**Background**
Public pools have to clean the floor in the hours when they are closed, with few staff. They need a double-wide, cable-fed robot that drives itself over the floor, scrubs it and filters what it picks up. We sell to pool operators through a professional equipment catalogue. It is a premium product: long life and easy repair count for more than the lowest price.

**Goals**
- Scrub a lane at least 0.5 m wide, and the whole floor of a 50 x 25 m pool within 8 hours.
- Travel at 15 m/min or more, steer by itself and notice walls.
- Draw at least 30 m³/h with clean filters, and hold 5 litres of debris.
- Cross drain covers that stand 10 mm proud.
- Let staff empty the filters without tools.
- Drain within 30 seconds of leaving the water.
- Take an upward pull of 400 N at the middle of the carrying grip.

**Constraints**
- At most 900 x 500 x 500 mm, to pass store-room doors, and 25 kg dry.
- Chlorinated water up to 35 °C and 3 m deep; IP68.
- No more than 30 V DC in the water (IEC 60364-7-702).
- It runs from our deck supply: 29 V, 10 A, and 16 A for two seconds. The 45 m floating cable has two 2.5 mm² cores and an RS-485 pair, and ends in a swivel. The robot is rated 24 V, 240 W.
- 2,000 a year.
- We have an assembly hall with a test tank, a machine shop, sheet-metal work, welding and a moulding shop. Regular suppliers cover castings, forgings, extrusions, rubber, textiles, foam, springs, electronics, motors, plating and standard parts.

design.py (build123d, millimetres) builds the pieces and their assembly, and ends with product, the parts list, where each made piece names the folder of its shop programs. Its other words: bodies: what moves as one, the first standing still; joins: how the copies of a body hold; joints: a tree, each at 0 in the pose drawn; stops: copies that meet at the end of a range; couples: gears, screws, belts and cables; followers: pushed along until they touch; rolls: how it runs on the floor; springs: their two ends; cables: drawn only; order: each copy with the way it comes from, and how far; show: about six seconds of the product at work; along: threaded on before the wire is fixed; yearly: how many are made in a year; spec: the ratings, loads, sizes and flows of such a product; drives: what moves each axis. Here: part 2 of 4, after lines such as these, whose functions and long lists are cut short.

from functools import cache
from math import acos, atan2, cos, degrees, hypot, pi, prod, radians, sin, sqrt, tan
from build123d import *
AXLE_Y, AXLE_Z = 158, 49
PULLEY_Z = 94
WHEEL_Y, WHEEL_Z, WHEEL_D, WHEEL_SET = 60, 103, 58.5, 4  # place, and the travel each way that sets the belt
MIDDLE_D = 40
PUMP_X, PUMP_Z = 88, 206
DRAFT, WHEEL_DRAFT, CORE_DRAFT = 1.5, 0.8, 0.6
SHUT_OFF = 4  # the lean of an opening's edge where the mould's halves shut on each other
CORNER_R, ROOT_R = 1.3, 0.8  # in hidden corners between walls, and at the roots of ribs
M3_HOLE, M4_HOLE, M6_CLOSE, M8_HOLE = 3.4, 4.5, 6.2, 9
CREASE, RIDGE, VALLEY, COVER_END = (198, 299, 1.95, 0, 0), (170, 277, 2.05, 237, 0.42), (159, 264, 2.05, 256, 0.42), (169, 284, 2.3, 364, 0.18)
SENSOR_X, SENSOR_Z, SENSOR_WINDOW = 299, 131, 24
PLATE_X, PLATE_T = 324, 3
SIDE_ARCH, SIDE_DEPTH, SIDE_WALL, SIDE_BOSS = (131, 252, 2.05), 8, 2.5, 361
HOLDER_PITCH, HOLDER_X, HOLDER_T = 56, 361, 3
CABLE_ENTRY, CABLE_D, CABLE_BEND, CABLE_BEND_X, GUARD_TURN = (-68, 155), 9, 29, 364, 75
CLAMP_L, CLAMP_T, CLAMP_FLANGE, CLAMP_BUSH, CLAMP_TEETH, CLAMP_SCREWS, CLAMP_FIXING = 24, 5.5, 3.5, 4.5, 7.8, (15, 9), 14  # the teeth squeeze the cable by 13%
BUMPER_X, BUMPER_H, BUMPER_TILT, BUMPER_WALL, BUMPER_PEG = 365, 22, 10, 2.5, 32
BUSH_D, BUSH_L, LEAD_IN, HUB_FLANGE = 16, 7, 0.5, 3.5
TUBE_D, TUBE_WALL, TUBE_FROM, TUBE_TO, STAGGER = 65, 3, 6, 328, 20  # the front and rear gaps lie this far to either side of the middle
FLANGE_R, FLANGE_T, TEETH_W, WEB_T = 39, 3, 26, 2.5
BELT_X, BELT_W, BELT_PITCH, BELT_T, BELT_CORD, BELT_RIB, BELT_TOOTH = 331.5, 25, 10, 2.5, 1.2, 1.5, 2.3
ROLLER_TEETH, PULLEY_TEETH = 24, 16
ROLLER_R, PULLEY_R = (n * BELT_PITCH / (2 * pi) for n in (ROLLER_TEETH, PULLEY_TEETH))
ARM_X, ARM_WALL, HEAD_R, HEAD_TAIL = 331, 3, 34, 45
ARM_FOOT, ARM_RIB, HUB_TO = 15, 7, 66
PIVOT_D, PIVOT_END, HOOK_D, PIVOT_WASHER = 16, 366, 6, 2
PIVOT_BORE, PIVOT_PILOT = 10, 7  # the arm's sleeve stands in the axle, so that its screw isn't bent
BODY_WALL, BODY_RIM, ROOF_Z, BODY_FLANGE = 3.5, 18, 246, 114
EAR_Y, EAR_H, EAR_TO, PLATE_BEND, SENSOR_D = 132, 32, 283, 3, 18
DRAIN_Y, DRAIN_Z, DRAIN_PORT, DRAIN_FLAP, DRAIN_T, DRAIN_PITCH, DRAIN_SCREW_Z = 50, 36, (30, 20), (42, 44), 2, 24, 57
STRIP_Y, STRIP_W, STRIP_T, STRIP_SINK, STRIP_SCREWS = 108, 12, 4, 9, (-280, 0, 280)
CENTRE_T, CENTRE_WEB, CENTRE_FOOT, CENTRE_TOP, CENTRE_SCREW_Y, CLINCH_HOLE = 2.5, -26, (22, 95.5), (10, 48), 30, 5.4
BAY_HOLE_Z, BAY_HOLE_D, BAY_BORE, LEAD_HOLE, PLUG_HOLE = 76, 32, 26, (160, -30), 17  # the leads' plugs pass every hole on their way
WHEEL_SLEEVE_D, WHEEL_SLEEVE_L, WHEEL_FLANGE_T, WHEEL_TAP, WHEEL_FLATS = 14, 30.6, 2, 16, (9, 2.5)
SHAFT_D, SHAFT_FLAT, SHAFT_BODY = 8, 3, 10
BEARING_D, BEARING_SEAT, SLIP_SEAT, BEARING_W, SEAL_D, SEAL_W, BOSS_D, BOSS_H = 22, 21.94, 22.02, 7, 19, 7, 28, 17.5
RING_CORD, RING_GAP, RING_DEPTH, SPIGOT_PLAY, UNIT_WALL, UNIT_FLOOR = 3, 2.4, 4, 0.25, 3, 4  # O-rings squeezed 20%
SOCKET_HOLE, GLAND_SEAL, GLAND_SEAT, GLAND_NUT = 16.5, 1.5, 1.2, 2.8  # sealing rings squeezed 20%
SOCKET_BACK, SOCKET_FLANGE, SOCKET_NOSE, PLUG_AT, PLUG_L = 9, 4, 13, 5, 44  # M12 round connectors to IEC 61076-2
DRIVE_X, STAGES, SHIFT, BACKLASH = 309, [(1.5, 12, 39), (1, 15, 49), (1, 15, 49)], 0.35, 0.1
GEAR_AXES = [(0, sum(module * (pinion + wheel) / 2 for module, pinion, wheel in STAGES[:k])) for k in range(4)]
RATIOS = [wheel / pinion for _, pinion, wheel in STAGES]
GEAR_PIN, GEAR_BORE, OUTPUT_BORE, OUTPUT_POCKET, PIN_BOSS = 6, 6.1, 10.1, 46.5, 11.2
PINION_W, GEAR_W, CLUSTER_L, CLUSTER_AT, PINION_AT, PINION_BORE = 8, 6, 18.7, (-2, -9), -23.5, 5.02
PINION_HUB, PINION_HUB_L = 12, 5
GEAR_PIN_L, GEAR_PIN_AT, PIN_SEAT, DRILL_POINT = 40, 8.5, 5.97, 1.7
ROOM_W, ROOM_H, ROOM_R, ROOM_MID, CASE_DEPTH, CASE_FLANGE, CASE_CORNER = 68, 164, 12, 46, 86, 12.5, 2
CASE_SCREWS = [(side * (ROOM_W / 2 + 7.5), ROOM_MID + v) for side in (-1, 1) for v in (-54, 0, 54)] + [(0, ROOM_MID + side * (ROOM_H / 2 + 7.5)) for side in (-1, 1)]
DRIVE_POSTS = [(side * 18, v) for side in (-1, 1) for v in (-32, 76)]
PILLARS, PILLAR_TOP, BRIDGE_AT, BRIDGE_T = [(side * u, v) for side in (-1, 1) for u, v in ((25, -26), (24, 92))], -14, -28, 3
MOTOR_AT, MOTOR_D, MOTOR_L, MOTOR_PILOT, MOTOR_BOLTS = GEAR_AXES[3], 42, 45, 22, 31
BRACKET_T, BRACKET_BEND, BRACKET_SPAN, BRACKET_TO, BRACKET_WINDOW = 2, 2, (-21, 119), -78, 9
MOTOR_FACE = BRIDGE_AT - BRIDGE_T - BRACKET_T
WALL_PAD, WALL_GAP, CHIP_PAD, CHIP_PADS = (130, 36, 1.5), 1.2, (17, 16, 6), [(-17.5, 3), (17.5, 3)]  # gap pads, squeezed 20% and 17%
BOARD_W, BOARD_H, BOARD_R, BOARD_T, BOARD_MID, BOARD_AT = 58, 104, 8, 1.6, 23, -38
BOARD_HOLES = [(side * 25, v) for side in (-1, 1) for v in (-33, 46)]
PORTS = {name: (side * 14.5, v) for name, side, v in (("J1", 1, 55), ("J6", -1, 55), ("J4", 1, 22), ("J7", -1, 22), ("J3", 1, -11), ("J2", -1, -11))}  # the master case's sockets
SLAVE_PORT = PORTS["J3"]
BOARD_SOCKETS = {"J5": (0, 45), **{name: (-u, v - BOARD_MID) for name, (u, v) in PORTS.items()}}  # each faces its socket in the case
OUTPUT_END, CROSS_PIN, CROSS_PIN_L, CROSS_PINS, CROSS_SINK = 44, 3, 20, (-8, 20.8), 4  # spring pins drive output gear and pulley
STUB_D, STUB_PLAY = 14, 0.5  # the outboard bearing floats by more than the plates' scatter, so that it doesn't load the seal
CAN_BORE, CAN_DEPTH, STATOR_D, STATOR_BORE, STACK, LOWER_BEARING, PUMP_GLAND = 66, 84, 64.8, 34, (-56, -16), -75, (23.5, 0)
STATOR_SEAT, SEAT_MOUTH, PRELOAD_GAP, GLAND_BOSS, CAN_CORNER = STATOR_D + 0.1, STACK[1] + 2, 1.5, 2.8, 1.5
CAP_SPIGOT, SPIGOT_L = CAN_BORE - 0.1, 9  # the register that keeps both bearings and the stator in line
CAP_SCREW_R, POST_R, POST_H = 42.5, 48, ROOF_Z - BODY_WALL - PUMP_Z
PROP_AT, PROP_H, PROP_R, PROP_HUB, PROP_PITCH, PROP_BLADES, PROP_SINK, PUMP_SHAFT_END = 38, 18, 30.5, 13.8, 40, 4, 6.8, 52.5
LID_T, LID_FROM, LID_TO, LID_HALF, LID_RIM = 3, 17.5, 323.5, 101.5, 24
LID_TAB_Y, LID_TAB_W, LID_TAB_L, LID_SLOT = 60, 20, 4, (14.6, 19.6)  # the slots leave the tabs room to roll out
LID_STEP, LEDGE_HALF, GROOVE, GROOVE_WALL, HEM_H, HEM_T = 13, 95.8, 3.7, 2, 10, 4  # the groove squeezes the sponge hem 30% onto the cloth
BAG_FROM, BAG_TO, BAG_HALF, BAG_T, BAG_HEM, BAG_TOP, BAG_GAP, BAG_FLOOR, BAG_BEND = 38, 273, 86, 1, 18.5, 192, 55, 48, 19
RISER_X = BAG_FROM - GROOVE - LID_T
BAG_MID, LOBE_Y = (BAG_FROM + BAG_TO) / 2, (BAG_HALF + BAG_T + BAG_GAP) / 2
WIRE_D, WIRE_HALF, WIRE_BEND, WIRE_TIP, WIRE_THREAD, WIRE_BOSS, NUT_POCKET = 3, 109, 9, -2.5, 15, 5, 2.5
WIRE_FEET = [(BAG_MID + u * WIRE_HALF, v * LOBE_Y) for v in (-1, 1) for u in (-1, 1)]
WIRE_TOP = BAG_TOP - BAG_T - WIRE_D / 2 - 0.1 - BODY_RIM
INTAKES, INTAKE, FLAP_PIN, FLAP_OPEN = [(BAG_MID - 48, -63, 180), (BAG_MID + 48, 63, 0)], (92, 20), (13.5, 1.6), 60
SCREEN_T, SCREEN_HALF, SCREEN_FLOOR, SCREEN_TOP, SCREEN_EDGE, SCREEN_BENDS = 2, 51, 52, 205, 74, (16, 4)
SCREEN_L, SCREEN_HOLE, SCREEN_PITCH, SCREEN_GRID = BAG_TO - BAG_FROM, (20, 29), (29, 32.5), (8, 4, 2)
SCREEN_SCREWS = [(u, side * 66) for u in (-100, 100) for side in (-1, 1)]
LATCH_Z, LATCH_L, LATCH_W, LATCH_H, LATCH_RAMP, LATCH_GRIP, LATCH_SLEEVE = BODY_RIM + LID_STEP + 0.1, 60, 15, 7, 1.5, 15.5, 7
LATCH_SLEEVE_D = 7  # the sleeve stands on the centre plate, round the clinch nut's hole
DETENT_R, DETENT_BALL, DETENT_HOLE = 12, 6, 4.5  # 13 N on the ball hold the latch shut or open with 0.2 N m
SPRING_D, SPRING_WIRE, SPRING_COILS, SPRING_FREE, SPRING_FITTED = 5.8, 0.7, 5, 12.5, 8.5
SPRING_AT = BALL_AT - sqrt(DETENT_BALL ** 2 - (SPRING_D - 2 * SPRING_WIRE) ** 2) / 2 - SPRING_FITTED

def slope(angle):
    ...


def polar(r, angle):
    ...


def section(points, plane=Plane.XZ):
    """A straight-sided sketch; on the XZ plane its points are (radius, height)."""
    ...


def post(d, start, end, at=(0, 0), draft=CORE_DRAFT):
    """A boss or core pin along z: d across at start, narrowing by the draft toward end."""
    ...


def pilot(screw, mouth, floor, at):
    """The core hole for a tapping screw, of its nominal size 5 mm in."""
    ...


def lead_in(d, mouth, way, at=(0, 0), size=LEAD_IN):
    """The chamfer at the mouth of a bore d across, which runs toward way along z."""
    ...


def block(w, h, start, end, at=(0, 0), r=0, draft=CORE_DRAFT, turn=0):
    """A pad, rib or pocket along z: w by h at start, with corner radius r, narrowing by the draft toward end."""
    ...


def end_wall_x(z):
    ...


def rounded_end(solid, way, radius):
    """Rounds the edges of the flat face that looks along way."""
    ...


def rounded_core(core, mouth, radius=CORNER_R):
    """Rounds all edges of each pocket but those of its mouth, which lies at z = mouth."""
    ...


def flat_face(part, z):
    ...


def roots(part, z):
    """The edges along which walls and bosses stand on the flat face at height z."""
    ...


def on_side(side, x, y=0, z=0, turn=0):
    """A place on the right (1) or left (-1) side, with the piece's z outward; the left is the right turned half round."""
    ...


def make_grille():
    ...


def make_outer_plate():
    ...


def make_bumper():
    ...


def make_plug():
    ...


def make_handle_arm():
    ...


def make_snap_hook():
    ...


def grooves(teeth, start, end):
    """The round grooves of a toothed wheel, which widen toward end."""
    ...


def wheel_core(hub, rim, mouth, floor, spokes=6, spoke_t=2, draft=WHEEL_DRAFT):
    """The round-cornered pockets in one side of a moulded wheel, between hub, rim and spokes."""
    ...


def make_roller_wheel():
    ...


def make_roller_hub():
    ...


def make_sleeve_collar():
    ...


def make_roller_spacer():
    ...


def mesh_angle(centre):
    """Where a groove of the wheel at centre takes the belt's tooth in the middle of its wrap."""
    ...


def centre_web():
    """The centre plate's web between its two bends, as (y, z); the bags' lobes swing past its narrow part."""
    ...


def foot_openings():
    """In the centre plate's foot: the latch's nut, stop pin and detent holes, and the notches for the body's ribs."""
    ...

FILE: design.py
def make_centre_plate():
    top, root = ROOF_Z - BODY_WALL, CENTRE_WEB + 2 * CENTRE_T
    with BuildPart() as plate:
        extrude(section(centre_web(), Plane.YZ.offset(CENTRE_WEB)), CENTRE_T, dir=(1, 0, 0))
        for (tip, half), face, way in ((CENTRE_FOOT, LATCH_Z, 1), (CENTRE_TOP, top, -1)):
            with BuildSketch(Plane.XZ):
                with Locations((root, face + way * 2 * CENTRE_T)):
                    Circle(2 * CENTRE_T)
                    Circle(CENTRE_T, mode=Mode.SUBTRACT)
                    Rectangle(10, 10, align=(Align.MAX, Align.MAX if way > 0 else Align.MIN), mode=Mode.INTERSECT)
                with Locations((root, face + way * CENTRE_T / 2)):
                    Rectangle(tip - root, CENTRE_T, align=(Align.MIN, Align.CENTER))
            extrude(amount=half, both=True)
        extrude(foot_openings(), LATCH_Z + 2 * CENTRE_T, dir=(0, 0, 1), mode=Mode.SUBTRACT)
        add([post(CLINCH_HOLE, top - 5, top + 1, (0, side * CENTRE_SCREW_Y), 0) for side in (-1, 1)], mode=Mode.SUBTRACT)
        with BuildSketch(Plane.YZ):
            with Locations((0, BAY_HOLE_Z)):
                Circle(BAY_HOLE_D / 2)
        extrude(amount=-30, mode=Mode.SUBTRACT)
    return plate.part


def make_strip():
    with BuildPart() as strip:
        Box(2 * PLATE_X - 2, STRIP_W, STRIP_T)
        with Locations(*[(x, 0, STRIP_T / 2) for x in STRIP_SCREWS]):
            CounterSinkHole(M4_HOLE / 2, STRIP_SINK / 2, counter_sink_angle=90)
    return strip.part


def drain_flap_flat():
    with BuildSketch() as flat:
        with Locations((0, 7 - DRAIN_FLAP[1] / 2)):
            RectangleRounded(*DRAIN_FLAP, 6)
        with GridLocations(DRAIN_PITCH, 0, 2, 1):
            Circle(M4_HOLE / 2, mode=Mode.SUBTRACT)
    return flat.sketch


def make_drain_flap():
    with BuildPart() as flap:
        extrude(drain_flap_flat(), DRAIN_T)
    return flap.part


# Pivots, wheels and pulley

PIVOT_L, PIVOT_FLATS, PIVOT_TAPS = PIVOT_END - PLATE_X - PLATE_T - PIVOT_WASHER, (14, 6), ((8, 6.8, 12), (6, 5, 20))
PIVOT_SLEEVE_R, PIVOT_SLEEVE_L, PIVOT_FLANGE_T = PIVOT_BORE / 2 - 0.02, ARM_X + HUB_TO + 0.4 - PIVOT_END + PIVOT_PILOT, 1.6
PIVOT_SLEEVE = [(PIVOT_SLEEVE_R - LEAD_IN, PIVOT_SLEEVE_L), (PIVOT_SLEEVE_R, PIVOT_SLEEVE_L - LEAD_IN), (PIVOT_SLEEVE_R, 0), (6.3, 0), (6.3, -PIVOT_FLANGE_T)]
WHEEL_AXLE_L = WHEEL_SLEEVE_L + WHEEL_FLATS[1]
WHEEL_SLEEVE = [(WHEEL_SLEEVE_D / 2 - 0.4, WHEEL_AXLE_L), (WHEEL_SLEEVE_D / 2, WHEEL_AXLE_L - 0.4), (WHEEL_SLEEVE_D / 2, 0), (9, 0), (9, -WHEEL_FLANGE_T)]
SLEEVE_BORE = 6.2


def make_pivot_axle():
    (inner, _, inner_depth), (outer, drill, outer_depth) = PIVOT_TAPS
    with BuildPart() as axle:
        revolve(section([(inner / 2, 0), (PIVOT_D / 2 - 0.5, 0), (PIVOT_D / 2, 0.5), (PIVOT_D / 2, PIVOT_L - 0.5), (PIVOT_D / 2 - 0.5, PIVOT_L), (outer / 2, PIVOT_L), (outer / 2, PIVOT_L - outer_depth),
                         (drill / 2, PIVOT_L - outer_depth), (drill / 2, inner_depth + 3.5), (3.4, inner_depth + 3), (3.4, inner_depth), (inner / 2, inner_depth)]), Axis.Z)
        with Locations(*[(side * (PIVOT_FLATS[0] / 2 + 2), 0, PIVOT_L) for side in (-1, 1)]):
            Box(4, PIVOT_D, 2 * PIVOT_FLATS[1], mode=Mode.SUBTRACT)
        add([post(PIVOT_BORE, PIVOT_L, PIVOT_L - PIVOT_PILOT, draft=0), lead_in(PIVOT_BORE, PIVOT_L, -1)], mode=Mode.SUBTRACT)
    return axle.part


def make_pivot_sleeve():
    with BuildPart() as sleeve:
        revolve(section([(SLEEVE_BORE / 2, PIVOT_SLEEVE[0][1]), *PIVOT_SLEEVE, (SLEEVE_BORE / 2, -PIVOT_FLANGE_T)]), Axis.Z)
    return sleeve.part


def make_wheel_axle():
    tapped = [(r, WHEEL_AXLE_L - z) for r, z in ((0, WHEEL_TAP + 4.4), (2.5, WHEEL_TAP + 3.5), (2.5, WHEEL_TAP), (3, WHEEL_TAP), (3, 0))]
    with BuildPart() as axle:
        revolve(section([*tapped, *WHEEL_SLEEVE, (0, -WHEEL_FLANGE_T)]), Axis.Z)
        with Locations(*[(side * (WHEEL_FLATS[0] / 2 + 2), 0, WHEEL_AXLE_L) for side in (-1, 1)]):
            Box(4, WHEEL_SLEEVE_D, 2 * WHEEL_FLATS[1], mode=Mode.SUBTRACT)
    return axle.part


def idler(d):
    """A crowned wheel; its hub reaches back to the side plate."""
    half, hub = TEETH_W / 2, WHEEL_SLEEVE_D + 6
    with BuildPart() as wheel:
        add([post(d, 0, way * half, draft=WHEEL_DRAFT) for way in (-1, 1)])
        add(post(hub, -half, -half - 3.7, draft=DRAFT))
        for way in (-1, 1):
            add(wheel_core(hub / 2 + 0.3, d / 2 - 2.6, way * (half + 1), way * WEB_T / 2), mode=Mode.SUBTRACT)
        add([post(WHEEL_SLEEVE_D + 0.25, 0, way * (half + 5), draft=-WHEEL_DRAFT) for way in (-1, 1)], mode=Mode.SUBTRACT)
    return wheel.part


def make_tension_wheel():
    return idler(WHEEL_D)


def make_middle_wheel():
    return idler(MIDDLE_D)


def flatted(d, flat, start, end):
    """A round bore with one flat, for a shaft that carries torque; it fits at start and opens toward end."""
    return post(d, start, end, draft=-CORE_DRAFT) & block(2 * d, 2 * d, start, end, (flat - d, 0), draft=-CORE_DRAFT)


def pin_slot(floor, mouth):
    """The slot that takes a cross pin, and keeps it in its shaft."""
    return block(CROSS_PIN_L + 0.8, CROSS_PIN + 0.2, floor, mouth, draft=-CORE_DRAFT)


PULLEY_SLOT, GEAR_SLOT = (at + CROSS_PIN / 2 + 0.05 for at in (DRIVE_X + CROSS_PINS[1] - TUBE_TO, CROSS_PINS[0]))


def make_drive_pulley():
    tip, top, stub = PULLEY_R - BELT_CORD, FLANGE_T + TEETH_W, HOLDER_X - 1.3 - TUBE_TO
    with BuildPart() as pulley:
        add(post(2 * tip, FLANGE_T, top))
        add(grooves(PULLEY_TEETH, FLANGE_T, top), mode=Mode.SUBTRACT)
        add(post(2 * tip + 8, 0, FLANGE_T))
        add(wheel_core(STUB_D / 2 + 0.4, tip - 4.8, top + 1, FLANGE_T, 4, 2.2, CORE_DRAFT), mode=Mode.SUBTRACT)
        add([post(STUB_D - STUB_PLAY, top, stub + 8.3), post(STUB_D - STUB_PLAY - 0.25, stub + 8.3, stub + 9.3, draft=40), block(26, 8, FLANGE_T, PULLEY_SLOT + 2.8, r=1.5)])
        for k in range(2):  # thrust pads under the bearing's flange
            add(block(20, 1.6, top, stub, turn=90 * k))
        add([post(SHAFT_D + 0.15, PULLEY_SLOT, end, draft=-CORE_DRAFT) for end in (-1, stub + 10)] + [pin_slot(PULLEY_SLOT, -1)], mode=Mode.SUBTRACT)
    return pulley.part


def make_pulley_holder():
    with BuildPart() as holder:
        with BuildSketch():
            SlotCenterToCenter(HOLDER_PITCH, 13)
            Circle(15)
        extrude(amount=HOLDER_T)
        add(post(21.4, HOLDER_T, 8, draft=1))
        add([post(BUSH_D, -1, 9, draft=0), lead_in(BUSH_D, 0, 1)] + [post(M4_HOLE, -1, 4, (side * HOLDER_PITCH / 2, 0), 0) for side in (-1, 1)], mode=Mode.SUBTRACT)
    return holder.part


def make_bearing_cap():
    with BuildPart() as cap:
        revolve(section([(10.65, 0), (12.6, 0), (12.45, 7), (11.5, 8), (0, 8), (0, 6), (10.55, 6)]), Axis.Z)
    return cap.part


# Drives

def gear(module, teeth, shift, turn=0):
    """An involute spur gear's outline, 20 degrees, with a tooth at turn."""
    pitch, pressure = module * teeth / 2, radians(20)
    base, tip, root = pitch * cos(pressure), pitch + module * (1 + shift), pitch - module * (1.25 - shift)

    def half(r):
        roll = acos(min(base / r, 1))
        return degrees((pi / 2 + 2 * shift * tan(pressure) - BACKLASH / module) / teeth + tan(pressure) - pressure - tan(roll) + roll)

    start = max(base, root)
    radii, edges = [start + (tip - start) * k / 4 for k in range(5)], []
    for k in range(teeth):
        mid, step = turn + 360 * k / teeth, 360 / teeth
        rise, fall = [polar(r, mid - half(r)) for r in radii], [polar(r, mid + half(r)) for r in radii[::-1]]
        foot, toe = polar(root, mid + half(start)), polar(root, mid + step - half(start))
        edges += [Edge.make_spline(rise), Edge.make_line(rise[-1], fall[0]), Edge.make_spline(fall), Edge.make_line(foot, toe)]
        if root < base:
            edges += [Edge.make_line(fall[-1], foot), Edge.make_line(toe, polar(base, mid + step - half(base)))]
    return Face(Wire(edges))


def stage_pinion(stage):
    """A stage's pinion, with a tooth toward its wheel."""
    module, teeth, _ = STAGES[stage]
    return gear(module, teeth, SHIFT, -90)


def stage_wheel(stage, z):
    """A stage's wheel at height z, with a gap toward its pinion."""
    module, _, teeth = STAGES[stage]
    return gear(module, teeth, -SHIFT, 90 + 180 / teeth).moved(Pos(0, 0, z))


def cluster(stage):
    """The pinion of one stage with the wheel of the next."""
    wheel = -PINION_W
    with BuildPart() as gears:
        extrude(stage_pinion(stage), PINION_W, dir=(0, 0, -1))
        extrude(stage_wheel(stage + 1, wheel), GEAR_W, dir=(0, 0, -1))
        add(post(40, wheel - GEAR_W - 1, wheel - 2.5, draft=2), mode=Mode.SUBTRACT)
        add(post(PIN_BOSS, wheel - 2.5, -CLUSTER_L))
        Hole(GEAR_BORE / 2)
    return gears.part


def make_cluster_gear():
    return cluster(0)


def make_fast_cluster_gear():
    return cluster(1)


def make_output_gear():
    with BuildPart() as wheel:
        extrude(stage_wheel(0, CLUSTER_AT[0]), PINION_W - 0.5, dir=(0, 0, -1))
        with BuildPart(mode=Mode.SUBTRACT):
            add(post(OUTPUT_POCKET, -1, -7, draft=2))
            add(post(16.4, -7, -1), mode=Mode.SUBTRACT)
            for k in range(3):
                add(block(50, 2, -7, -1, turn=60 * k), mode=Mode.SUBTRACT)
        add([post(12.4, CLUSTER_AT[0], -0.2), block(26, 8, -7, GEAR_SLOT + 2.5, r=1.5)])
        add([post(OUTPUT_BORE, 0, -11, draft=0), pin_slot(GEAR_SLOT, -11)], mode=Mode.SUBTRACT)
    return wheel.part


def make_motor_pinion():
    with BuildPart() as pinion:
        extrude(gear(*STAGES[2][:2], SHIFT), PINION_W, dir=(0, 0, 1))
        add(post(PINION_HUB, 0, -PINION_HUB_L, draft=0))
        Hole(PINION_BORE / 2)
        with BuildSketch(Plane.YZ):  # for a set screw on the motor shaft's flat
            with Locations((0, -PINION_HUB_L / 2)):
                Circle(1.5)
        extrude(amount=PINION_HUB, mode=Mode.SUBTRACT)
    return pinion.part


OUTPUT_SHAFT = [(3.5, BRIDGE_AT - 6), (3.98, BRIDGE_AT - 5.5), (3.98, BRIDGE_AT + 0.3), (SHAFT_BODY / 2, BRIDGE_AT + 0.3), (SHAFT_BODY / 2, 0), (SHAFT_D / 2, 0), (SHAFT_D / 2, OUTPUT_END - 0.8), (3.4, OUTPUT_END)]


def make_output_shaft():
    with BuildPart() as shaft:
        revolve(section([(0, OUTPUT_SHAFT[0][1]), *OUTPUT_SHAFT, (0, OUTPUT_END)]), Axis.Z)
        with Locations(*[(0, 0, z) for z in CROSS_PINS]):
            Cylinder(CROSS_PIN / 2, CROSS_PIN_L, rotation=(0, 90, 0), mode=Mode.SUBTRACT)
        for side in (-1, 1):  # the seal's lip passes the outer hole
            with Locations(Plane((side * SHAFT_D / 2, 0, CROSS_PINS[1]), z_dir=(side, 0, 0))):
                CounterSinkHole(CROSS_PIN / 2, CROSS_SINK / 2, 2, 90)
    return shaft.part


def seal_boss():
    """The boss for a 608 bearing and an 8 x 19 x 7 lip seal, and the bores in it."""
    seal = BOSS_H - SEAL_W
    bores = [(0, -1), (BEARING_D / 2 + 0.5, -1), (BEARING_D / 2 + 0.5, 0), (BEARING_SEAT / 2, 0.5), (BEARING_SEAT / 2, BEARING_W), (9, BEARING_W), (9, BEARING_W + 1), (7.5, BEARING_W + 1.5), (7.5, seal), (SEAL_D / 2, seal), (SEAL_D / 2, BOSS_H - 0.5), (SEAL_D / 2 + 0.5, BOSS_H), (0, BOSS_H)]
    return post(BOSS_D, 0, BOSS_H), Solid.revolve(section(bores).face(), 360, Axis.Z)


def room(out, start, end, draft=CORE_DRAFT):
    """The drive case's rounded outline, out from its room."""
    return block(ROOM_W + 2 * out, ROOM_H + 2 * out, start, end, (0, ROOM_MID), ROOM_R + out, draft)


PIN_MOUTHS = [(at, z + 0.3) for at, z in zip(GEAR_AXES[1:], CLUSTER_AT)]


def make_drive_lid():
    boss, bores = seal_boss()
    with BuildPart() as lid:
        add(room(-SPIGOT_PLAY, 0, -6))
        chamfer(lid.faces().sort_by(Axis.Z)[0].edges(), 0.6)
        add(room(-2.55, 0, -7, -CORE_DRAFT), mode=Mode.SUBTRACT)
        add([room(CASE_FLANGE, 0, UNIT_WALL), boss])
        add([post(9.2, UNIT_WALL, PLATE_X - DRIVE_X, at) for at in DRIVE_POSTS] + [post(7.8, 0, PILLAR_TOP, at) for at in PILLARS])
        add([post(PIN_BOSS, 0, z, at) for at, z in PIN_MOUTHS] + [post(PIN_BOSS, UNIT_WALL, GEAR_PIN_AT + DRILL_POINT + 2.3, at) for at, _ in PIN_MOUTHS])
        fillet([e for e in lid.edges().filter_by_position(Axis.Z, -0.01, 0.01) if abs(e.center().X) < ROOM_W / 2 and abs(e.center().Y - ROOM_MID) < ROOM_H / 2] + roots(lid, UNIT_WALL), ROOT_R)
        for at, _ in PIN_MOUTHS:
            add([post(PIN_SEAT, -12, GEAR_PIN_AT, at, 0), post(PIN_SEAT, GEAR_PIN_AT, GEAR_PIN_AT + DRILL_POINT, at, 59)], mode=Mode.SUBTRACT)
        add([bores] + [post(3.8, -1, 4, at, 0) for at in CASE_SCREWS], mode=Mode.SUBTRACT)
        add([pilot(4.2, PLATE_X - DRIVE_X, 2.5, at) for at in DRIVE_POSTS] + [pilot(3.5, PILLAR_TOP, 0, at) for at in PILLARS], mode=Mode.SUBTRACT)
    return lid.part


MOTOR_SCREWS = [(MOTOR_AT[0] + u, MOTOR_AT[1] + v) for u, v in (polar(MOTOR_BOLTS / 2, 45 + 90 * k) for k in range(4))]
BOARD_SCREWS = [(u, BOARD_MID + v) for u, v in BOARD_HOLES]


PIN_FLOOR, BUSH_FLOOR = GEAR_PIN_AT - GEAR_PIN_L - 0.3, BRIDGE_AT - 6  # both gear pins and the bush end on a floor


def make_gear_bridge():
    back = BRIDGE_AT - BRIDGE_T
    with BuildPart() as bridge:
        add(room(-1, BRIDGE_AT, back))
        add([post(12, BRIDGE_AT, PILLAR_TOP, at) for at in PILLARS] + [post(PIN_BOSS, BRIDGE_AT, CLUSTER_AT[0] - CLUSTER_L - 0.3, GEAR_AXES[1])])
        add([post(15.5, back, BUSH_FLOOR - 1.5)] + [post(PIN_BOSS, back, PIN_FLOOR - 2.6, at) for at in GEAR_AXES[1:3]] + [post(6.6, back, BOARD_AT, at) for at in BOARD_SCREWS])
        add([post(7.8, back - 1, PILLAR_TOP - 2.5, at) for at in PILLARS], mode=Mode.SUBTRACT)
        add([post(9.95, BUSH_FLOOR, 0, draft=0), lead_in(9.95, BRIDGE_AT, -1)] + [post(GEAR_PIN + 0.06, PIN_FLOOR, 0, at, 0) for at in GEAR_AXES[1:3]], mode=Mode.SUBTRACT)
        holes = [(8.6, [(0, 0)]), (MOTOR_PILOT + 0.2, [MOTOR_AT]), (M3_HOLE, MOTOR_SCREWS), (3.8, PILLARS)]
        add([post(d, BOARD_AT - 1, 0, at, 0) for d, spots in holes for at in spots] + [pilot(2.9, BOARD_AT, BRIDGE_AT, at) for at in BOARD_SCREWS], mode=Mode.SUBTRACT)
    return bridge.part


BRACKET_ROOT = MOTOR_FACE - BRACKET_BEND  # the height of the bends' centres
BRACKET_HALF = ROOM_W / 2 + BRACKET_ROOT * slope(CORE_DRAFT) - WALL_GAP - BRACKET_T - BRACKET_BEND
BRACKET_HOLES = [(MOTOR_PILOT + 0.2, [MOTOR_AT]), (M3_HOLE, MOTOR_SCREWS), (16.5, GEAR_AXES[:1]), (PIN_BOSS + 0.8, GEAR_AXES[1:3])]
BRACKET_WINDOWS, WINDOW_FROM, WINDOW_LEG = BOARD_SCREWS + PILLARS[1::2], 19.5, 3  # for the board's posts and the upper pillars' screws


def bracket_leg(side):
    """The outside of a leg of the heat bracket, with z toward the case's wall and y along the leg."""
    return Pos(side * BRACKET_HALF, sum(BRACKET_SPAN) / 2, BRACKET_ROOT) * Rot(0, side * (90 + CORE_DRAFT), 0) * Rot(0, 0, -90 * side) * Pos(0, 0, BRACKET_BEND + BRACKET_T)


def make_heat_bracket():
    """An aluminium channel under the motor and the pump bridges; its legs lead their heat through gap pads into the case's wetted walls."""
    length, mid = BRACKET_SPAN[1] - BRACKET_SPAN[0], sum(BRACKET_SPAN) / 2
    with BuildPart() as bracket:
        with Locations((0, mid, MOTOR_FACE + BRACKET_T / 2)):
            Box(2 * BRACKET_HALF, length, BRACKET_T)
        for side in (-1, 1):
            with BuildSketch(Plane((side * BRACKET_HALF, mid, MOTOR_FACE + BRACKET_T / 2), x_dir=(0, 1, 0), z_dir=(side, 0, 0))):
                Rectangle(length, BRACKET_T)
            revolve(axis=Axis((side * BRACKET_HALF, 0, BRACKET_ROOT), (0, side, 0)), revolution_arc=90 + CORE_DRAFT)
            with Locations(bracket_leg(side)):
                Box(length, BRACKET_ROOT - BRACKET_TO, BRACKET_T, align=(Align.CENTER, Align.MIN, Align.MAX))
        add([post(d, MOTOR_FACE - 1, BRIDGE_AT, at, 0) for d, spots in BRACKET_HOLES for at in spots], mode=Mode.SUBTRACT)
        add([block(20, BRACKET_WINDOW, BRIDGE_AT, BRACKET_ROOT - WINDOW_LEG, ((WINDOW_FROM + 10) * u / abs(u), v), draft=0) for u, v in BRACKET_WINDOWS], mode=Mode.SUBTRACT)
    return bracket.part


def case_moulding():
    collar, step = RING_GAP + UNIT_WALL - 0.4, -RING_DEPTH - 2.6
    with BuildPart() as case:
        add([room(CASE_FLANGE, 0, -UNIT_WALL), room(collar, -UNIT_WALL, step), rounded_end(room(UNIT_WALL, 0, -CASE_DEPTH), (0, 0, -1), CASE_CORNER + UNIT_WALL)])
        for z in (-UNIT_WALL, step):
            fillet(roots(case, z), CORNER_R)
        add([post(7.8, -UNIT_WALL, -15, at) for at in CASE_SCREWS])
        add([block(5, 2, -UNIT_WALL, -14, (u * 0.91, v)) if u else block(2, 5, -UNIT_WALL, -14, (0, ROOM_MID + (v - ROOM_MID) * 0.958)) for u, v in CASE_SCREWS])
        add([rounded_end(room(out, 0, floor), (0, 0, -1), r) for out, floor, r in ((0, UNIT_FLOOR - CASE_DEPTH, CASE_CORNER), (RING_GAP - SPIGOT_PLAY, -RING_DEPTH, ROOT_R))], mode=Mode.SUBTRACT)
        add(room(RING_GAP - SPIGOT_PLAY + 0.45, 0, -1.2, 30), mode=Mode.SUBTRACT)
        add([pilot(3.5, 0, -12.5, at) for at in CASE_SCREWS], mode=Mode.SUBTRACT)
    return case.part


def drive_case(ports):
    with BuildPart() as case:
        add(case_moulding())
        add([post(SOCKET_HOLE, -CASE_DEPTH - 1, 6 - CASE_DEPTH, at, 0) for at in ports], mode=Mode.SUBTRACT)
    return case.part


def make_master_case():
    return drive_case(PORTS.values())


def make_slave_case():
    return drive_case([SLAVE_PORT])


def make_control_board():
    with BuildPart() as board:
        with BuildSketch():
            RectangleRounded(BOARD_W, BOARD_H, BOARD_R)
            with Locations(*BOARD_HOLES):
                Circle(1.6, mode=Mode.SUBTRACT)
            with Locations(Vector(BOARD_SOCKETS["J1"]) + Vector(0, 3)), GridLocations(16, 0, 2, 1):  # the supply socket's pegs
                Circle(1.5, mode=Mode.SUBTRACT)
        extrude(amount=BOARD_T)
    return board.part

# Pumps

def can_moulding():
    floor, seat = UNIT_FLOOR - CAN_DEPTH, LOWER_BEARING - PRELOAD_GAP
    lugs = [polar(CAP_SCREW_R, 90 * k) for k in range(4)]
    with BuildPart() as can:
        add([rounded_end(post(CAN_BORE + 2 * UNIT_WALL, 0, -CAN_DEPTH), (0, 0, -1), CAN_CORNER + 1), post(CAN_BORE + 2 * (RING_GAP + 2.7), 0, -RING_DEPTH - 2.6)])
        fillet(roots(can, -RING_DEPTH - 2.6), CORNER_R)
        add([post(7.8, 0, -15, at) for at in lugs] + [block(2 * CAP_SCREW_R, 4, 0, -14, turn=90 * k) for k in range(2)])
        add([rounded_end(post(CAP_SPIGOT + 2 * RING_GAP, 0, -RING_DEPTH), (0, 0, -1), ROOT_R), post(CAP_SPIGOT + 2 * RING_GAP + 0.9, 0, -1.2, draft=30)], mode=Mode.SUBTRACT)
        bore = [(CAN_BORE, 0), (CAN_BORE, SEAT_MOUTH + 1), (CAN_BORE - 0.7, SEAT_MOUTH + 1), (STATOR_SEAT, SEAT_MOUTH), (STATOR_SEAT, STACK[0]), (STATOR_SEAT - 1.5, STACK[0]), (STATOR_SEAT - 2.1, floor)]  # the stator's seat is straight, with a step under it
        revolve(section([(0, 0), *((d / 2, z) for d, z in bore), (0, floor)]), Axis.Z, mode=Mode.SUBTRACT)
        add([post(BOSS_D - 0.6, floor, LOWER_BEARING + BEARING_W), *(post(d, -CAN_DEPTH, -CAN_DEPTH - GLAND_BOSS, at, 2) for d, at in ((17.5, PUMP_GLAND), (4.5, (0, 0))))])  # bearing boss, gland boss, gate pad
        fillet(flat_face(can, floor).edges(), CAN_CORNER)
        add(post(10.2, floor, -CAN_DEPTH - GLAND_BOSS, PUMP_GLAND, 1), mode=Mode.SUBTRACT)
        revolve(section([(0, floor), (9.4, floor), (9.5, seat), (SLIP_SEAT / 2, seat), (SLIP_SEAT / 2, LOWER_BEARING + 6.5), (BEARING_D / 2 + 0.5, LOWER_BEARING + BEARING_W), (0, LOWER_BEARING + BEARING_W)]), Axis.Z, mode=Mode.SUBTRACT)
        add([pilot(3.5, 0, -12.5, at) for at in lugs], mode=Mode.SUBTRACT)
    return can.part


def make_pump_can():
    with BuildPart() as can:
        add(can_moulding())
        add(post(12, -CAN_DEPTH - GLAND_BOSS, UNIT_FLOOR - CAN_DEPTH, PUMP_GLAND, 0), mode=Mode.SUBTRACT)
    return can.part


PUMP_POSTS, POST_CORE = [polar(POST_R, 45 + 90 * k) for k in range(4)], POST_H - 14


def make_pump_cap():
    (boss, bores), inside = seal_boss(), CAP_SPIGOT / 2 - 2.45
    with BuildPart() as cap:
        with BuildSketch():
            Circle(CAN_BORE / 2 + 6)
            for k in range(2):
                SlotCenterToCenter(2 * CAP_SCREW_R, 10, rotation=90 * k)
                SlotCenterToCenter(2 * POST_R, 13, rotation=45 + 90 * k)
            with PolarLocations(CAP_SCREW_R, 4):
                Circle(1.9, mode=Mode.SUBTRACT)
        extrude(amount=UNIT_WALL)
        revolve(section([(inside, 0), (CAP_SPIGOT / 2, 0), (CAP_SPIGOT / 2, 0.7 - SPIGOT_L), (CAP_SPIGOT / 2 - 0.7, -SPIGOT_L), (inside + 0.1, -SPIGOT_L)]), Axis.Z)
        fillet([e for e in cap.edges().filter_by(GeomType.CIRCLE) if abs(e.radius - inside) < 0.01 and abs(e.center().Z) < 0.01], CORNER_R)
        add([boss] + [post(9.6, UNIT_WALL, POST_H, at) for at in PUMP_POSTS])
        for k in range(4):  # ribs from the boss to the posts
            extrude(section([(13, 1), (POST_R - 4, 1), (POST_R - 4, 6), (13, 6)], Plane.XZ.rotated((0, 0, 45 + 90 * k))), 1, both=True)
        fillet([e for e in roots(cap, UNIT_WALL) if e.geom_type != GeomType.CIRCLE or e.radius > 2], ROOT_R)
        add([bores] + [hole for at in PUMP_POSTS for hole in (pilot(4.2, POST_H, POST_CORE, at), post(5.6, 0, POST_CORE, at))], mode=Mode.SUBTRACT)
    return cap.part


PUMP_SHAFT = [(3.5, LOWER_BEARING), (SHAFT_D / 2, LOWER_BEARING + 0.5), (SHAFT_D / 2, LOWER_BEARING + BEARING_W), (SHAFT_BODY / 2, LOWER_BEARING + BEARING_W), (SHAFT_BODY / 2, 0), (SHAFT_D / 2, 0), (SHAFT_D / 2, PUMP_SHAFT_END - 0.8), (3.4, PUMP_SHAFT_END)]
PROP_TAP = 9


def make_pump_shaft():
    with BuildPart() as shaft:
        revolve(section([(0, LOWER_BEARING), *PUMP_SHAFT, *((r, PUMP_SHAFT_END - z) for r, z in ((1.5, 0), (1.5, PROP_TAP), (1.25, PROP_TAP), (1.25, PROP_TAP + 2.25), (0, PROP_TAP + 3)))]), Axis.Z)
        add(block(4, 14, PROP_AT, PUMP_SHAFT_END + 1, (SHAFT_FLAT + 2, 0), draft=0), mode=Mode.SUBTRACT)
    return shaft.part


def blade(spread, under, over, reach=PROP_R + 1):
    """A left-handed twisted sheet of one pitch from hub to tip, spread times as wide to each side as it is far out."""
    rise = spread * PROP_PITCH / (2 * pi)
    ribs = [Wire.make_polygon([(x, way * spread * x, PROP_H / 2 - way * rise + dz * t) for way, dz in ((-1, under), (1, under), (1, over), (-1, over))]) for x, t in ((4, 1.3), (reach, 1.3 - 0.5 * (reach - 4) / PROP_R))]
    return Solid.make_loft(ribs, True)


def under_blades():
    """All that lies under the blades' middle surface, which steps down on a slant from one blade to the next; the hub's draft changes its sense there."""
    step = Plane(Pos(0, 0, PROP_H / 2) * Rot(0, 0, -180 / PROP_BLADES) * Rot(90 - SHUT_OFF, 0, 0))
    sector = blade(1.2, -60, 0, 2 * PROP_R).split(step, Keep.BOTTOM)
    return [Rot(0, 0, 360 * k / PROP_BLADES) * sector for k in range(PROP_BLADES)]


def make_propeller():
    with BuildPart() as propeller:
        add(post(PROP_HUB, 0, PROP_H, draft=WHEEL_DRAFT))
        add(under_blades(), mode=Mode.SUBTRACT)
        add([sector & post(PROP_HUB, PROP_H, 0, draft=WHEEL_DRAFT) for sector in under_blades()])
        with PolarLocations(0, PROP_BLADES):
            add(blade(0.78, -1.2, 1.2))
        add(post(2 * PROP_R, -5, 25, draft=0), mode=Mode.INTERSECT)
        add(flatted(SHAFT_D + 0.12, SHAFT_FLAT + 0.06, PUMP_SHAFT_END - PROP_AT, -1), mode=Mode.SUBTRACT)
        with Locations((0, 0, PROP_H)):
            CounterSinkHole(M3_HOLE / 2, PROP_SINK / 2, counter_sink_angle=90)
    return propeller.part


# Filters

def lid_recess():
    """The room under a lid's ledge, in which the latch turns, and the lead-in along the ledge's edge."""
    under = LID_STEP - LID_T
    bevel = section([(LID_FROM - 1, under - 0.5), (LID_FROM + 1.5, under - 0.5), (LID_FROM - 1, under + 2)], Plane.XZ.offset(LATCH_L / 2 + 5))
    sides = block(4 * RISER_X, 2 * LEDGE_HALF - 4.4, -LID_T - 1, under, draft=SHUT_OFF)
    return [*rounded_core(block(2 * RISER_X + 0.6, 2 * LEDGE_HALF, -LID_T - 1, under, draft=1) & sides, -LID_T - 1), Solid.extrude(bevel.face(), (0, LATCH_L + 10, 0))]


def make_bottom_lid():
    length, width, under = BAG_TO - BAG_FROM, 2 * BAG_HALF, LID_STEP - LID_T
    with BuildPart() as lid:
        with BuildSketch():
            with Locations(((LID_FROM + LID_TO) / 2, 0)):
                Rectangle(LID_TO - LID_FROM, 2 * LID_HALF)
        extrude(amount=-LID_T)
        tab = [(LID_TO - 1, 0), (LID_TO + LID_TAB_L, 0), (LID_TO + LID_TAB_L, -1.2), (LID_TO + 2, -LID_T), (LID_TO - 1, -LID_T)]
        for y in (-LID_TAB_Y, LID_TAB_Y):
            extrude(section(tab, Plane.XZ.offset(y)), LID_TAB_W / 2, both=True)
        out = 2 * (GROOVE + GROOVE_WALL) + 0.2
        add([block(length + out, width + out, 0, LID_STEP, (BAG_MID, 0), 4), block(BAG_FROM - GROOVE - LID_FROM, 2 * LEDGE_HALF, 0, LID_STEP, ((BAG_FROM - GROOVE + LID_FROM) / 2, 0))])
        groove = [block(length + 2 * GROOVE, width + 2 * GROOVE, 0, LID_STEP, (BAG_MID, 0), 2, -CORE_DRAFT), block(length + 2 * GROOVE, width + 2 * GROOVE, LID_STEP - 1.8, LID_STEP + 0.1, (BAG_MID, 0), 2, -30)]
        add(groove + lid_recess(), mode=Mode.SUBTRACT)
        add([block(RISER_X + 1 - LID_FROM - 1, 2.2, under, -LID_T, ((RISER_X + LID_FROM) / 2 + 1, y), draft=1) for y in (-55, 55)])  # the fingers pull the lid by these ribs
        add(block(length, width, 0, LID_RIM, (BAG_MID, 0), 1.5))
        add(block(length - 4.4, width - 4.4, 0, LID_RIM + 1, (BAG_MID, 0), 1, -CORE_DRAFT), mode=Mode.SUBTRACT)
        fillet([e for e in lid.edges().filter_by_position(Axis.Z, -0.01, 0.01) if LID_FROM + 1 < e.center().X < LID_TO - 1 and abs(e.center().Y) < LID_HALF - 1 and abs((e @ 0).Z) < 0.01], ROOT_R)
        add([block(length - 2, 1.9, 0, 7, (BAG_MID, y)) for y in (-24, 24)])
        start = BAG_TO + GROOVE + 1
        for y, height in ((-72, 6), (-24, 20), (24, 20), (72, 6)):  # the tall ribs meet the centre plate if the lid is turned end for end
            add(block(LID_TO - 0.2 - start, 1.9, 0, height, ((LID_TO - 0.2 + start) / 2, y)))
        add(block(1.9, 2 * LID_TAB_Y + LID_TAB_W + 8, 0, 4, (LID_TO - 1.15, 0)))  # covers the tabs' slots
        for at in WIRE_FEET:
            add(post(14.5, 0, WIRE_BOSS, at))
            add([post(10.5, -LID_T, NUT_POCKET, at), post(M3_HOLE, NUT_POCKET - 1, WIRE_BOSS, at, -CORE_DRAFT)], mode=Mode.SUBTRACT)
        for x, y, turn in INTAKES:
            place = Pos(x, y) * Rot(0, 0, turn)
            add([block(12, 1.5, 0, 1.5, (u, v)).moved(place) for u in (-35, 35) for v in (-16.5, 19)])  # lugs that locate the valve frame
            add(block(INTAKE[0] + 3, INTAKE[1] + 3, -LID_T - 1, 1, (x, y), 4, 20), mode=Mode.SUBTRACT)
    return lid.part


def flap_notches():
    """The seats of the flap's pins in both ends of the valve frame."""
    return block(110, 3.7, -1, 2 * FLAP_PIN[1] + 0.1, (0, FLAP_PIN[0]), draft=SHUT_OFF)


def make_valve_frame():
    pin_y, pin_z = FLAP_PIN
    lip = pin_y - (12 - pin_z) / slope(FLAP_OPEN) - 0.12
    with BuildPart() as frame:
        add(block(102.4, 33.5, 0, 14, (0, 1.25), 2.5))
        add([rounded_end(block(98.4, 29.5, 0, 12, (0, 1.25), CORNER_R), (0, 0, 1), 1), block(97.6, lip + 13.3, 11, 15, (0, (lip - 13.3) / 2), 0.6, 0)], mode=Mode.SUBTRACT)
        add(flap_notches(), mode=Mode.SUBTRACT)
    return frame.part


def make_intake_flap():
    pin_y, pin_z = FLAP_PIN
    with BuildPart() as flap:
        with Locations((0, (pin_y - 12.3) / 2, 0.75)):
            Box(97, pin_y + 12.3, 1.5)
        with Locations((0, pin_y, pin_z)):
            Cylinder(1.5, 103, rotation=(0, 90, 0))
        add(block(100, 4, -1, 0.5, (0, pin_y + 1), draft=0) - Solid.make_cylinder(1.5, 110, Plane.YZ.offset(-55).shift_origin((-55, pin_y, pin_z))), mode=Mode.SUBTRACT)
    return flap.part


def make_bag_wire():
    with BuildPart() as wire:
        with BuildLine() as path:
            FilletPolyline((-WIRE_HALF, 0, WIRE_TIP), (-WIRE_HALF, 0, WIRE_TOP), (WIRE_HALF, 0, WIRE_TOP), (WIRE_HALF, 0, WIRE_TIP), radius=WIRE_BEND)
        with BuildSketch(Plane((-WIRE_HALF, 0, WIRE_TIP))):
            Circle(WIRE_D / 2)
        sweep(path=path.wire())
    return wire.part


def bag_profile(inset):
    """The bag seen from its end: two lobes with the motors' trough between them."""
    out, gap, floor, lobe = BAG_HALF + BAG_T - 0.1 - inset, BAG_GAP + inset, BAG_FLOOR - inset, (BAG_HALF + BAG_T - 0.1 - BAG_GAP) / 2
    bend = BAG_BEND + inset
    with BuildSketch() as profile:
        with BuildLine():
            Polyline((0, BAG_HEM), (out, BAG_HEM), (out, BAG_TOP - lobe))
            ThreePointArc((out, BAG_TOP - lobe), ((out + gap) / 2, BAG_TOP - inset), (gap, BAG_TOP - lobe))
            FilletPolyline((gap, BAG_TOP - lobe), (gap, floor), (0, floor), radius=bend)
            mirror(about=Plane.YZ)
        make_face()
    return profile.sketch


def make_bag_band():
    with BuildPart() as band:
        with BuildSketch():
            add(bag_profile(0))
            add(bag_profile(BAG_T), mode=Mode.SUBTRACT)
        extrude(amount=(BAG_TO - BAG_FROM) / 2 + BAG_T - 0.1, both=True)
    return band.part


def make_bag_end():
    with BuildPart() as end:
        extrude(bag_profile(BAG_T), BAG_T, dir=(0, 0, 1))
    return end.part


def screen_rows():
    """Heights of the rows of openings in the screen's walls."""
    mid = (SCREEN_FLOOR + SCREEN_BENDS[0] + SCREEN_TOP - SCREEN_T - SCREEN_BENDS[1]) / 2
    return [mid + (k - (SCREEN_GRID[1] - 1) / 2) * SCREEN_PITCH[1] for k in range(SCREEN_GRID[1])]


def make_screen():
    low, high = SCREEN_BENDS
    with BuildPart() as screen:
        with BuildSketch(Plane.YZ) as hat:
            half = [(SCREEN_HALF, SCREEN_FLOOR), (SCREEN_HALF, SCREEN_TOP), (SCREEN_EDGE, SCREEN_TOP), (SCREEN_EDGE, SCREEN_TOP - SCREEN_T), (SCREEN_HALF + SCREEN_T, SCREEN_TOP - SCREEN_T), (SCREEN_HALF + SCREEN_T, SCREEN_FLOOR - SCREEN_T)]
            add(section(half + [(-y, z) for y, z in half[::-1]], Plane.XY))
            for (y, z), r in ((half[0], low), (half[5], low + SCREEN_T), (half[1], high + SCREEN_T), (half[4], high)):
                fillet([v for v in hat.vertices() if hypot(abs(v.X) - y, v.Y - z) < 0.01], r)
        extrude(amount=SCREEN_L / 2, both=True)
        with BuildSketch(Plane.XZ):
            with Locations(*[(0, z) for z in screen_rows()]), GridLocations(SCREEN_PITCH[0], 0, SCREEN_GRID[0], 1):
                Rectangle(*SCREEN_HOLE)
        extrude(amount=SCREEN_EDGE, both=True, mode=Mode.SUBTRACT)
        with BuildSketch():
            with GridLocations(*SCREEN_PITCH, SCREEN_GRID[0], SCREEN_GRID[2]):
                Rectangle(*SCREEN_HOLE)
            with Locations(*SCREEN_SCREWS):
                Circle(M4_HOLE / 2)
        extrude(amount=SCREEN_TOP, mode=Mode.SUBTRACT)
    return screen.part


LATCH_PARTING = -LID_T - 0.2 - LATCH_RAMP


def make_latch():
    """A bar whose ramped edges draw both lids home, under a cam that keeps their tabs in the slots."""
    cam, r = 2 * LID_FROM - 0.6, LATCH_W / 2 - 0.1
    with BuildPart() as latch:
        add([block(LATCH_L, LATCH_W, LATCH_PARTING, end, r=r, draft=draft) for end, draft in ((-LATCH_H, 0), (LATCH_PARTING + LATCH_RAMP, 45))])
        add(block(cam, LATCH_W, LATCH_PARTING, -0.2, r=r))
        with BuildPart(mode=Mode.SUBTRACT):
            add(block(2 * DETENT_R, LATCH_W - 4, 0, -4.5, draft=1))
            add([post(10, -5, 1), *(block(10, 20, -5, 1, (side * DETENT_R, 0)) for side in (-1, 1))], mode=Mode.SUBTRACT)
        for side in (-1, 1):  # finger ribs; one boss holds the detent
            add([block(16, 2.4, -LATCH_H, -LATCH_GRIP, (side * (LATCH_L / 2 - 9), 0), 1, 2), post(10.4, -LATCH_H, -LATCH_GRIP, (side * DETENT_R, 0), DRAFT)])
            add(post(DETENT_BALL + 0.15, SPRING_AT, 1, (side * DETENT_R, 0), -CORE_DRAFT), mode=Mode.SUBTRACT)
        add(post(LATCH_SLEEVE_D + 0.3, 1, -8, draft=0), mode=Mode.SUBTRACT)
    return latch.part


def make_detent_spring():
    return ring(SPRING_D, SPRING_D - 2 * SPRING_WIRE, SPRING_FITTED)


# Bought parts

def turned(points):
    with BuildPart() as part:
        revolve(section(points), Axis.Z)
    return part.part


def ring(outer, inner, height):
    return turned([(inner / 2, 0), (outer / 2, 0), (outer / 2, height), (inner / 2, height)])


def ball_row(r):
    """A 608 bearing's balls, drawn in one with its outer ring, or their raceway in the inner one."""
    return Pos(0, 0, BEARING_W / 2) * Torus(7.5, r)


def socket_screw(d, length, head, height, key, dome=0):
    with BuildPart() as screw:
        crown = [(head / 2, 0.5), (head * 0.43, height * 0.5), (dome / 2, height)] if dome else [(head / 2, height - 0.5), (head / 2 - 0.5, height)]
        revolve(section([(0, -length), (d / 2 - 0.6, -length), (d / 2, 0.6 - length), (d / 2, 0), (head / 2, 0), *crown, (0, height)]), Axis.Z)
        with BuildSketch(Plane.XY.offset(height)):
            RegularPolygon(key / 2, 6, major_radius=False)
        extrude(amount=-0.55 * height, mode=Mode.SUBTRACT)
    return screw.part


def cross_screw(d, length, head, height=0, point=0.4):
    """A pan head, or without height a countersunk one; a long point cuts its own thread."""
    top = [(d / 2, 0), (head / 2, 0), (head / 2, 0.45 * height), (0.3 * head, height)] if height else [(d / 2, (d - head) / 2), (head / 2, 0)]
    with BuildPart() as screw:
        revolve(section([(0, -length), (max(d / 2 - point, 0.1 * d), -length), (d / 2, point - length), *top, (0, height)]), Axis.Z)
        with Locations((0, 0, height)):
            for turn in (0, 90):
                Box(0.45 * head, 0.12 * head, 0.3 * head, rotation=(0, 0, turn), mode=Mode.SUBTRACT)
    return screw.part


def hexagon(flats, bore, height, collar=0):
    with BuildPart() as nut:
        with BuildSketch():
            RegularPolygon(flats / 2, 6, major_radius=False)
        extrude(amount=height)
        if collar:
            add(post(0.92 * flats, height, collar, draft=12))
        Hole(bore / 2)
    return nut.part


def gland(d, flats, height, bore):
    with BuildPart() as part:
        add(hexagon(flats, bore, 3.5))
        revolve(section([(bore / 2, -8), (d / 2, -8), (d / 2, 1), (0.42 * flats, 1), (0.42 * flats, 5.5), (0.555 * flats, 5.5), (0.555 * flats, height - 6), (0.4 * flats, height), (bore / 2, height)]), Axis.Z)
    return part.part


def grommet(hole, bore, wall, barb=2):
    """The lower lip, barb wide, is pushed through the hole."""
    lip, low = hole / 2 + 2, hole / 2 + barb
    return turned([(bore / 2, -1.5), (low - 0.5, -1.5), (low, 0), (hole / 2, 0), (hole / 2, wall), (lip, wall), (lip - 0.5, wall + 1.5), (bore / 2, wall + 1.5)])


def make_cable_grommet():
    """The grommet in the leaning side cover, with the sleeve that keeps the cable's bend; z runs outward from the cover's face."""
    straight = CABLE_BEND_X - end_wall_x(CABLE_ENTRY[1]) - SIDE_DEPTH
    face = Plane.XY.rotated((-degrees(atan2(COVER_END[4], 1)), 0, 0))
    with BuildPart() as guard:
        add(post(PLUG_HOLE + 0.6, -8, 4, draft=0))
        split(bisect_by=face.offset(0.5), keep=Keep.BOTTOM)
        split(bisect_by=face.offset(-SIDE_WALL - 0.5))
        add([post(PLUG_HOLE + 4, start, start + way * 1.5, draft=20).moved(Location(face)) for start, way in ((0, 1), (-SIDE_WALL, -1))])
        add(post(CABLE_D + 6, -2.5, straight, draft=0))
        bend = [Plane(Pos(-CABLE_BEND, 0, straight) * Rot(0, -GUARD_TURN * k / 4, 0) * Pos(CABLE_BEND, 0)) for k in range(5)]
        add(Solid.make_loft([Wire.make_circle(CABLE_D / 2 + 3 - 0.4 * k, plane) for k, plane in enumerate(bend)]))
        add(post(CABLE_D + 0.2, -10, straight, draft=0), mode=Mode.SUBTRACT)
        with BuildSketch(bend[0]):
            Circle(CABLE_D / 2 + 0.1)
        revolve(axis=Axis((-CABLE_BEND, 0, straight), (0, -1, 0)), revolution_arc=GUARD_TURN + 5, mode=Mode.SUBTRACT)
    return guard.part


def make_socket():
    """A potted panel socket: M16 through the wall, M12 x 1 for the plug, and the notch that codes it."""
    with BuildPart() as socket:
        add([hexagon(19, 8, SOCKET_FLANGE), turned([(0, -SOCKET_BACK), (7.5, -SOCKET_BACK), (8, 0.5 - SOCKET_BACK), (8, 1), (6, 1), (6, SOCKET_NOSE - 0.5), (5.5, SOCKET_NOSE), (4.2, SOCKET_NOSE), (4.2, PLUG_AT), (0, PLUG_AT)])])
        add(block(1.6, 1.6, PLUG_AT, SOCKET_NOSE, (0, 4.2), draft=0), mode=Mode.SUBTRACT)
    return socket.part


def make_lead_plug():
    mouth = SOCKET_NOSE - PLUG_AT
    return turned([(0, 0.5), (4, 0.5), (4, mouth), (6, mouth), (6, 0), (7.5, 0), (8, 0.5), (8, 13), (7.2, 13.5), (7.5, 15), (7.5, 32), (5.5, PLUG_L), (0, PLUG_L)])


def make_case_ring():
    out = RING_GAP / 2 - SPIGOT_PLAY
    with BuildPart() as seal:
        with BuildSketch(mode=Mode.PRIVATE) as line:
            RectangleRounded(ROOM_W + 2 * out, ROOM_H + 2 * out, ROOM_R + out)
        path = line.face().outer_wire()
        with BuildSketch(Plane(path @ 0, z_dir=path % 0)):
            Circle(RING_CORD / 2)
        sweep(path=path)
    return seal.part


def make_cross_pin():
    r, half = CROSS_PIN / 2 + 0.03, CROSS_PIN_L / 2
    with BuildPart() as pin:
        revolve(section([(0.9, -half), (r - 0.2, -half), (r, 0.6 - half), (r, half - 0.6), (r - 0.2, half), (0.9, half)]), Axis.Z)
        Box(CROSS_PIN, 0.3, CROSS_PIN_L, align=(Align.MIN, Align.CENTER, Align.CENTER), mode=Mode.SUBTRACT)
    return pin.part


def make_drive_motor():
    with BuildPart() as motor:
        revolve(section([(0, -MOTOR_L), (MOTOR_D / 2 - 2, -MOTOR_L), (MOTOR_D / 2, 2 - MOTOR_L), (MOTOR_D / 2, 0), (MOTOR_PILOT / 2, 0), (MOTOR_PILOT / 2, 4), (2.53, 4), (2.53, -35), (0, -35)]), Axis.Z)
        add([post(3, 0, -6.5, polar(MOTOR_BOLTS / 2, 45 + 90 * k), 0) for k in range(4)], mode=Mode.SUBTRACT)
    return motor.part


def make_motor_shaft():
    with BuildPart() as shaft:
        add(turned([(0, -34.9), (2.5, -34.9), (2.5, 17.1), (2.1, 17.5), (0, 17.5)]))
        add(block(2, 6, 4.5, 18, (3, 0), draft=0), mode=Mode.SUBTRACT)
    return shaft.part


def make_set_screw():
    with BuildPart() as screw:
        add(turned([(0, -4), (1, -4), (1.5, -3.5), (1.5, 0), (0, 0)]))
        with BuildSketch():
            RegularPolygon(0.75, 6, major_radius=False)
        extrude(amount=-1.5, mode=Mode.SUBTRACT)
    return screw.part


def make_stator():
    low, high = STACK
    with BuildPart() as stator:
        revolve(section([(STATOR_BORE / 2, low), (19, low), (20, low - 8), (28, low - 8), (29.5, low), (STATOR_D / 2, low), (STATOR_D / 2, high), (29.5, high), (28, high + 8), (20, high + 8), (19, high), (STATOR_BORE / 2, high)]), Axis.Z)
        add([block(3, 2, low, high, polar(STATOR_BORE / 2 + 0.5, 40 * k), draft=0, turn=40 * k) for k in range(9)], mode=Mode.SUBTRACT)
    return stator.part


def make_rotor():
    """Magnets on a sleeve that stops on the lower bearing's inner ring."""
    bore, foot = SHAFT_BODY / 2 + 0.02, LOWER_BEARING + BEARING_W
    return turned([(bore, foot), (6.2, foot), (6.2, STACK[0]), (STATOR_BORE / 2 - 0.5, STACK[0]), (STATOR_BORE / 2 - 0.5, STACK[1]), (bore, STACK[1])])


def make_sensor():
    with BuildPart() as sensor:
        revolve(section([(0, -19), (SENSOR_D / 2, -19), (SENSOR_D / 2, 19), (SENSOR_D / 2 - 1, 20), (7, 20), (7, 19.4), (0, 19.4)]), Axis.Z)
        add(hexagon(24, 10, 4))
    return sensor.part


def make_hem():
    out = 2 * (BAG_T - 0.3)
    with BuildPart() as hem:
        add(block(BAG_TO - BAG_FROM + out + 2 * HEM_T, 2 * BAG_HALF + out + 2 * HEM_T, 0, HEM_H, r=3, draft=0))
        add(block(BAG_TO - BAG_FROM + out, 2 * BAG_HALF + out, 0, HEM_H, r=0.5, draft=0), mode=Mode.SUBTRACT)
    return hem.part


# Places

SIDES = (1, -1)
CORNERS = [(side, y) for side in SIDES for y in (-AXLE_Y, AXLE_Y)]
INWARD, SKIN_X, WASHER_T = Rot(0, 180, 0), PLATE_X + PLATE_T, 1.6
SPACER_X, HOOK_X, SLEEVE_END = TUBE_TO + FLANGE_T + TEETH_W + 0.3, PIVOT_END + HOOK_D / 2 + 0.5, PIVOT_END - PIVOT_PILOT + PIVOT_SLEEVE_L


def drive(side, z=0, at=(0, 0)):
    return on_side(side, DRIVE_X + z, at[0], PULLEY_Z + at[1])


def gear_turn(axis):
    return Rot(0, 0, mesh_angle((0, PULLEY_Z)) * prod(-ratio for ratio in RATIOS[:axis]))


def motor_turn():
    return gear_turn(3) * Rot(0, 0, -90)


def port(side, at, z=0):
    """A place on a socket's axis, z out from the face that seals it."""
    return drive(side, -CASE_DEPTH - GLAND_SEAT - z, at) * INWARD


def set_screw_place(side):
    return drive(side, PINION_AT - PINION_HUB_L / 2, MOTOR_AT) * motor_turn() * Pos(PINION_HUB / 2, 0) * Rot(0, 90, 0)


def pump(side, z=0, at=(0, 0)):
    return Rot(0, 0, 90 - 90 * side) * Pos(PUMP_X + at[0], at[1], PUMP_Z + z)


def bay(side, x=0, y=0, z=0):
    return Rot(0, 0, 90 - 90 * side) * Pos(x, y, z)


def bumper_place(side, y, z=0):
    return on_side(side, BUMPER_X + z, y, AXLE_Z, -BUMPER_TILT if y > 0 else 180 + BUMPER_TILT)


def sensor_place(side, y):
    return bay(side, SENSOR_X, -y, SENSOR_Z) * Rot(90, 0, 0)


VALVES = [bay(side, x, y, BODY_RIM) * Rot(0, 0, turn) for side in SIDES for x, y, turn in INTAKES]
STRIP_SPOTS = [(x, side * STRIP_Y) for side in SIDES for x in STRIP_SCREWS]
CLAMPS = [on_side(-1, SKIN_X, *CABLE_ENTRY) * Location(Plane((0, 0, 0), x_dir=(0, 0, 1), z_dir=(0, way, 0))) for way in (1, -1)]
CLAMP_SPOTS = [(CLAMP_SCREWS[0], side * CLAMP_SCREWS[1], CLAMP_T) for side in SIDES]
PUMP_FOOT, RING_AT = -CAN_DEPTH - GLAND_BOSS, -(GLAND_SEAL + GLAND_SEAT) / 2
LEADS = {"Supply": [(-1, PORTS["J1"])], "Sensor": [(-1, PORTS["J6"]), (-1, PORTS["J7"])], "Drive": [(-1, PORTS["J4"]), (1, SLAVE_PORT)], "Pump": [(-1, PORTS["J3"]), (-1, PORTS["J2"])]}
SOCKETS = [(kind, n, side, at) for kind, places in LEADS.items() for n, (side, at) in enumerate(places, 1)]

if __name__ == "__main__":
    grille, outer_plate, bumper, plug, arm, hook = make_grille(), make_outer_plate(), make_bumper(), make_plug(), make_handle_arm(), make_snap_hook()
    hub, wheel, collar, spacer = make_roller_hub(), make_roller_wheel(), make_sleeve_collar(), make_roller_spacer()
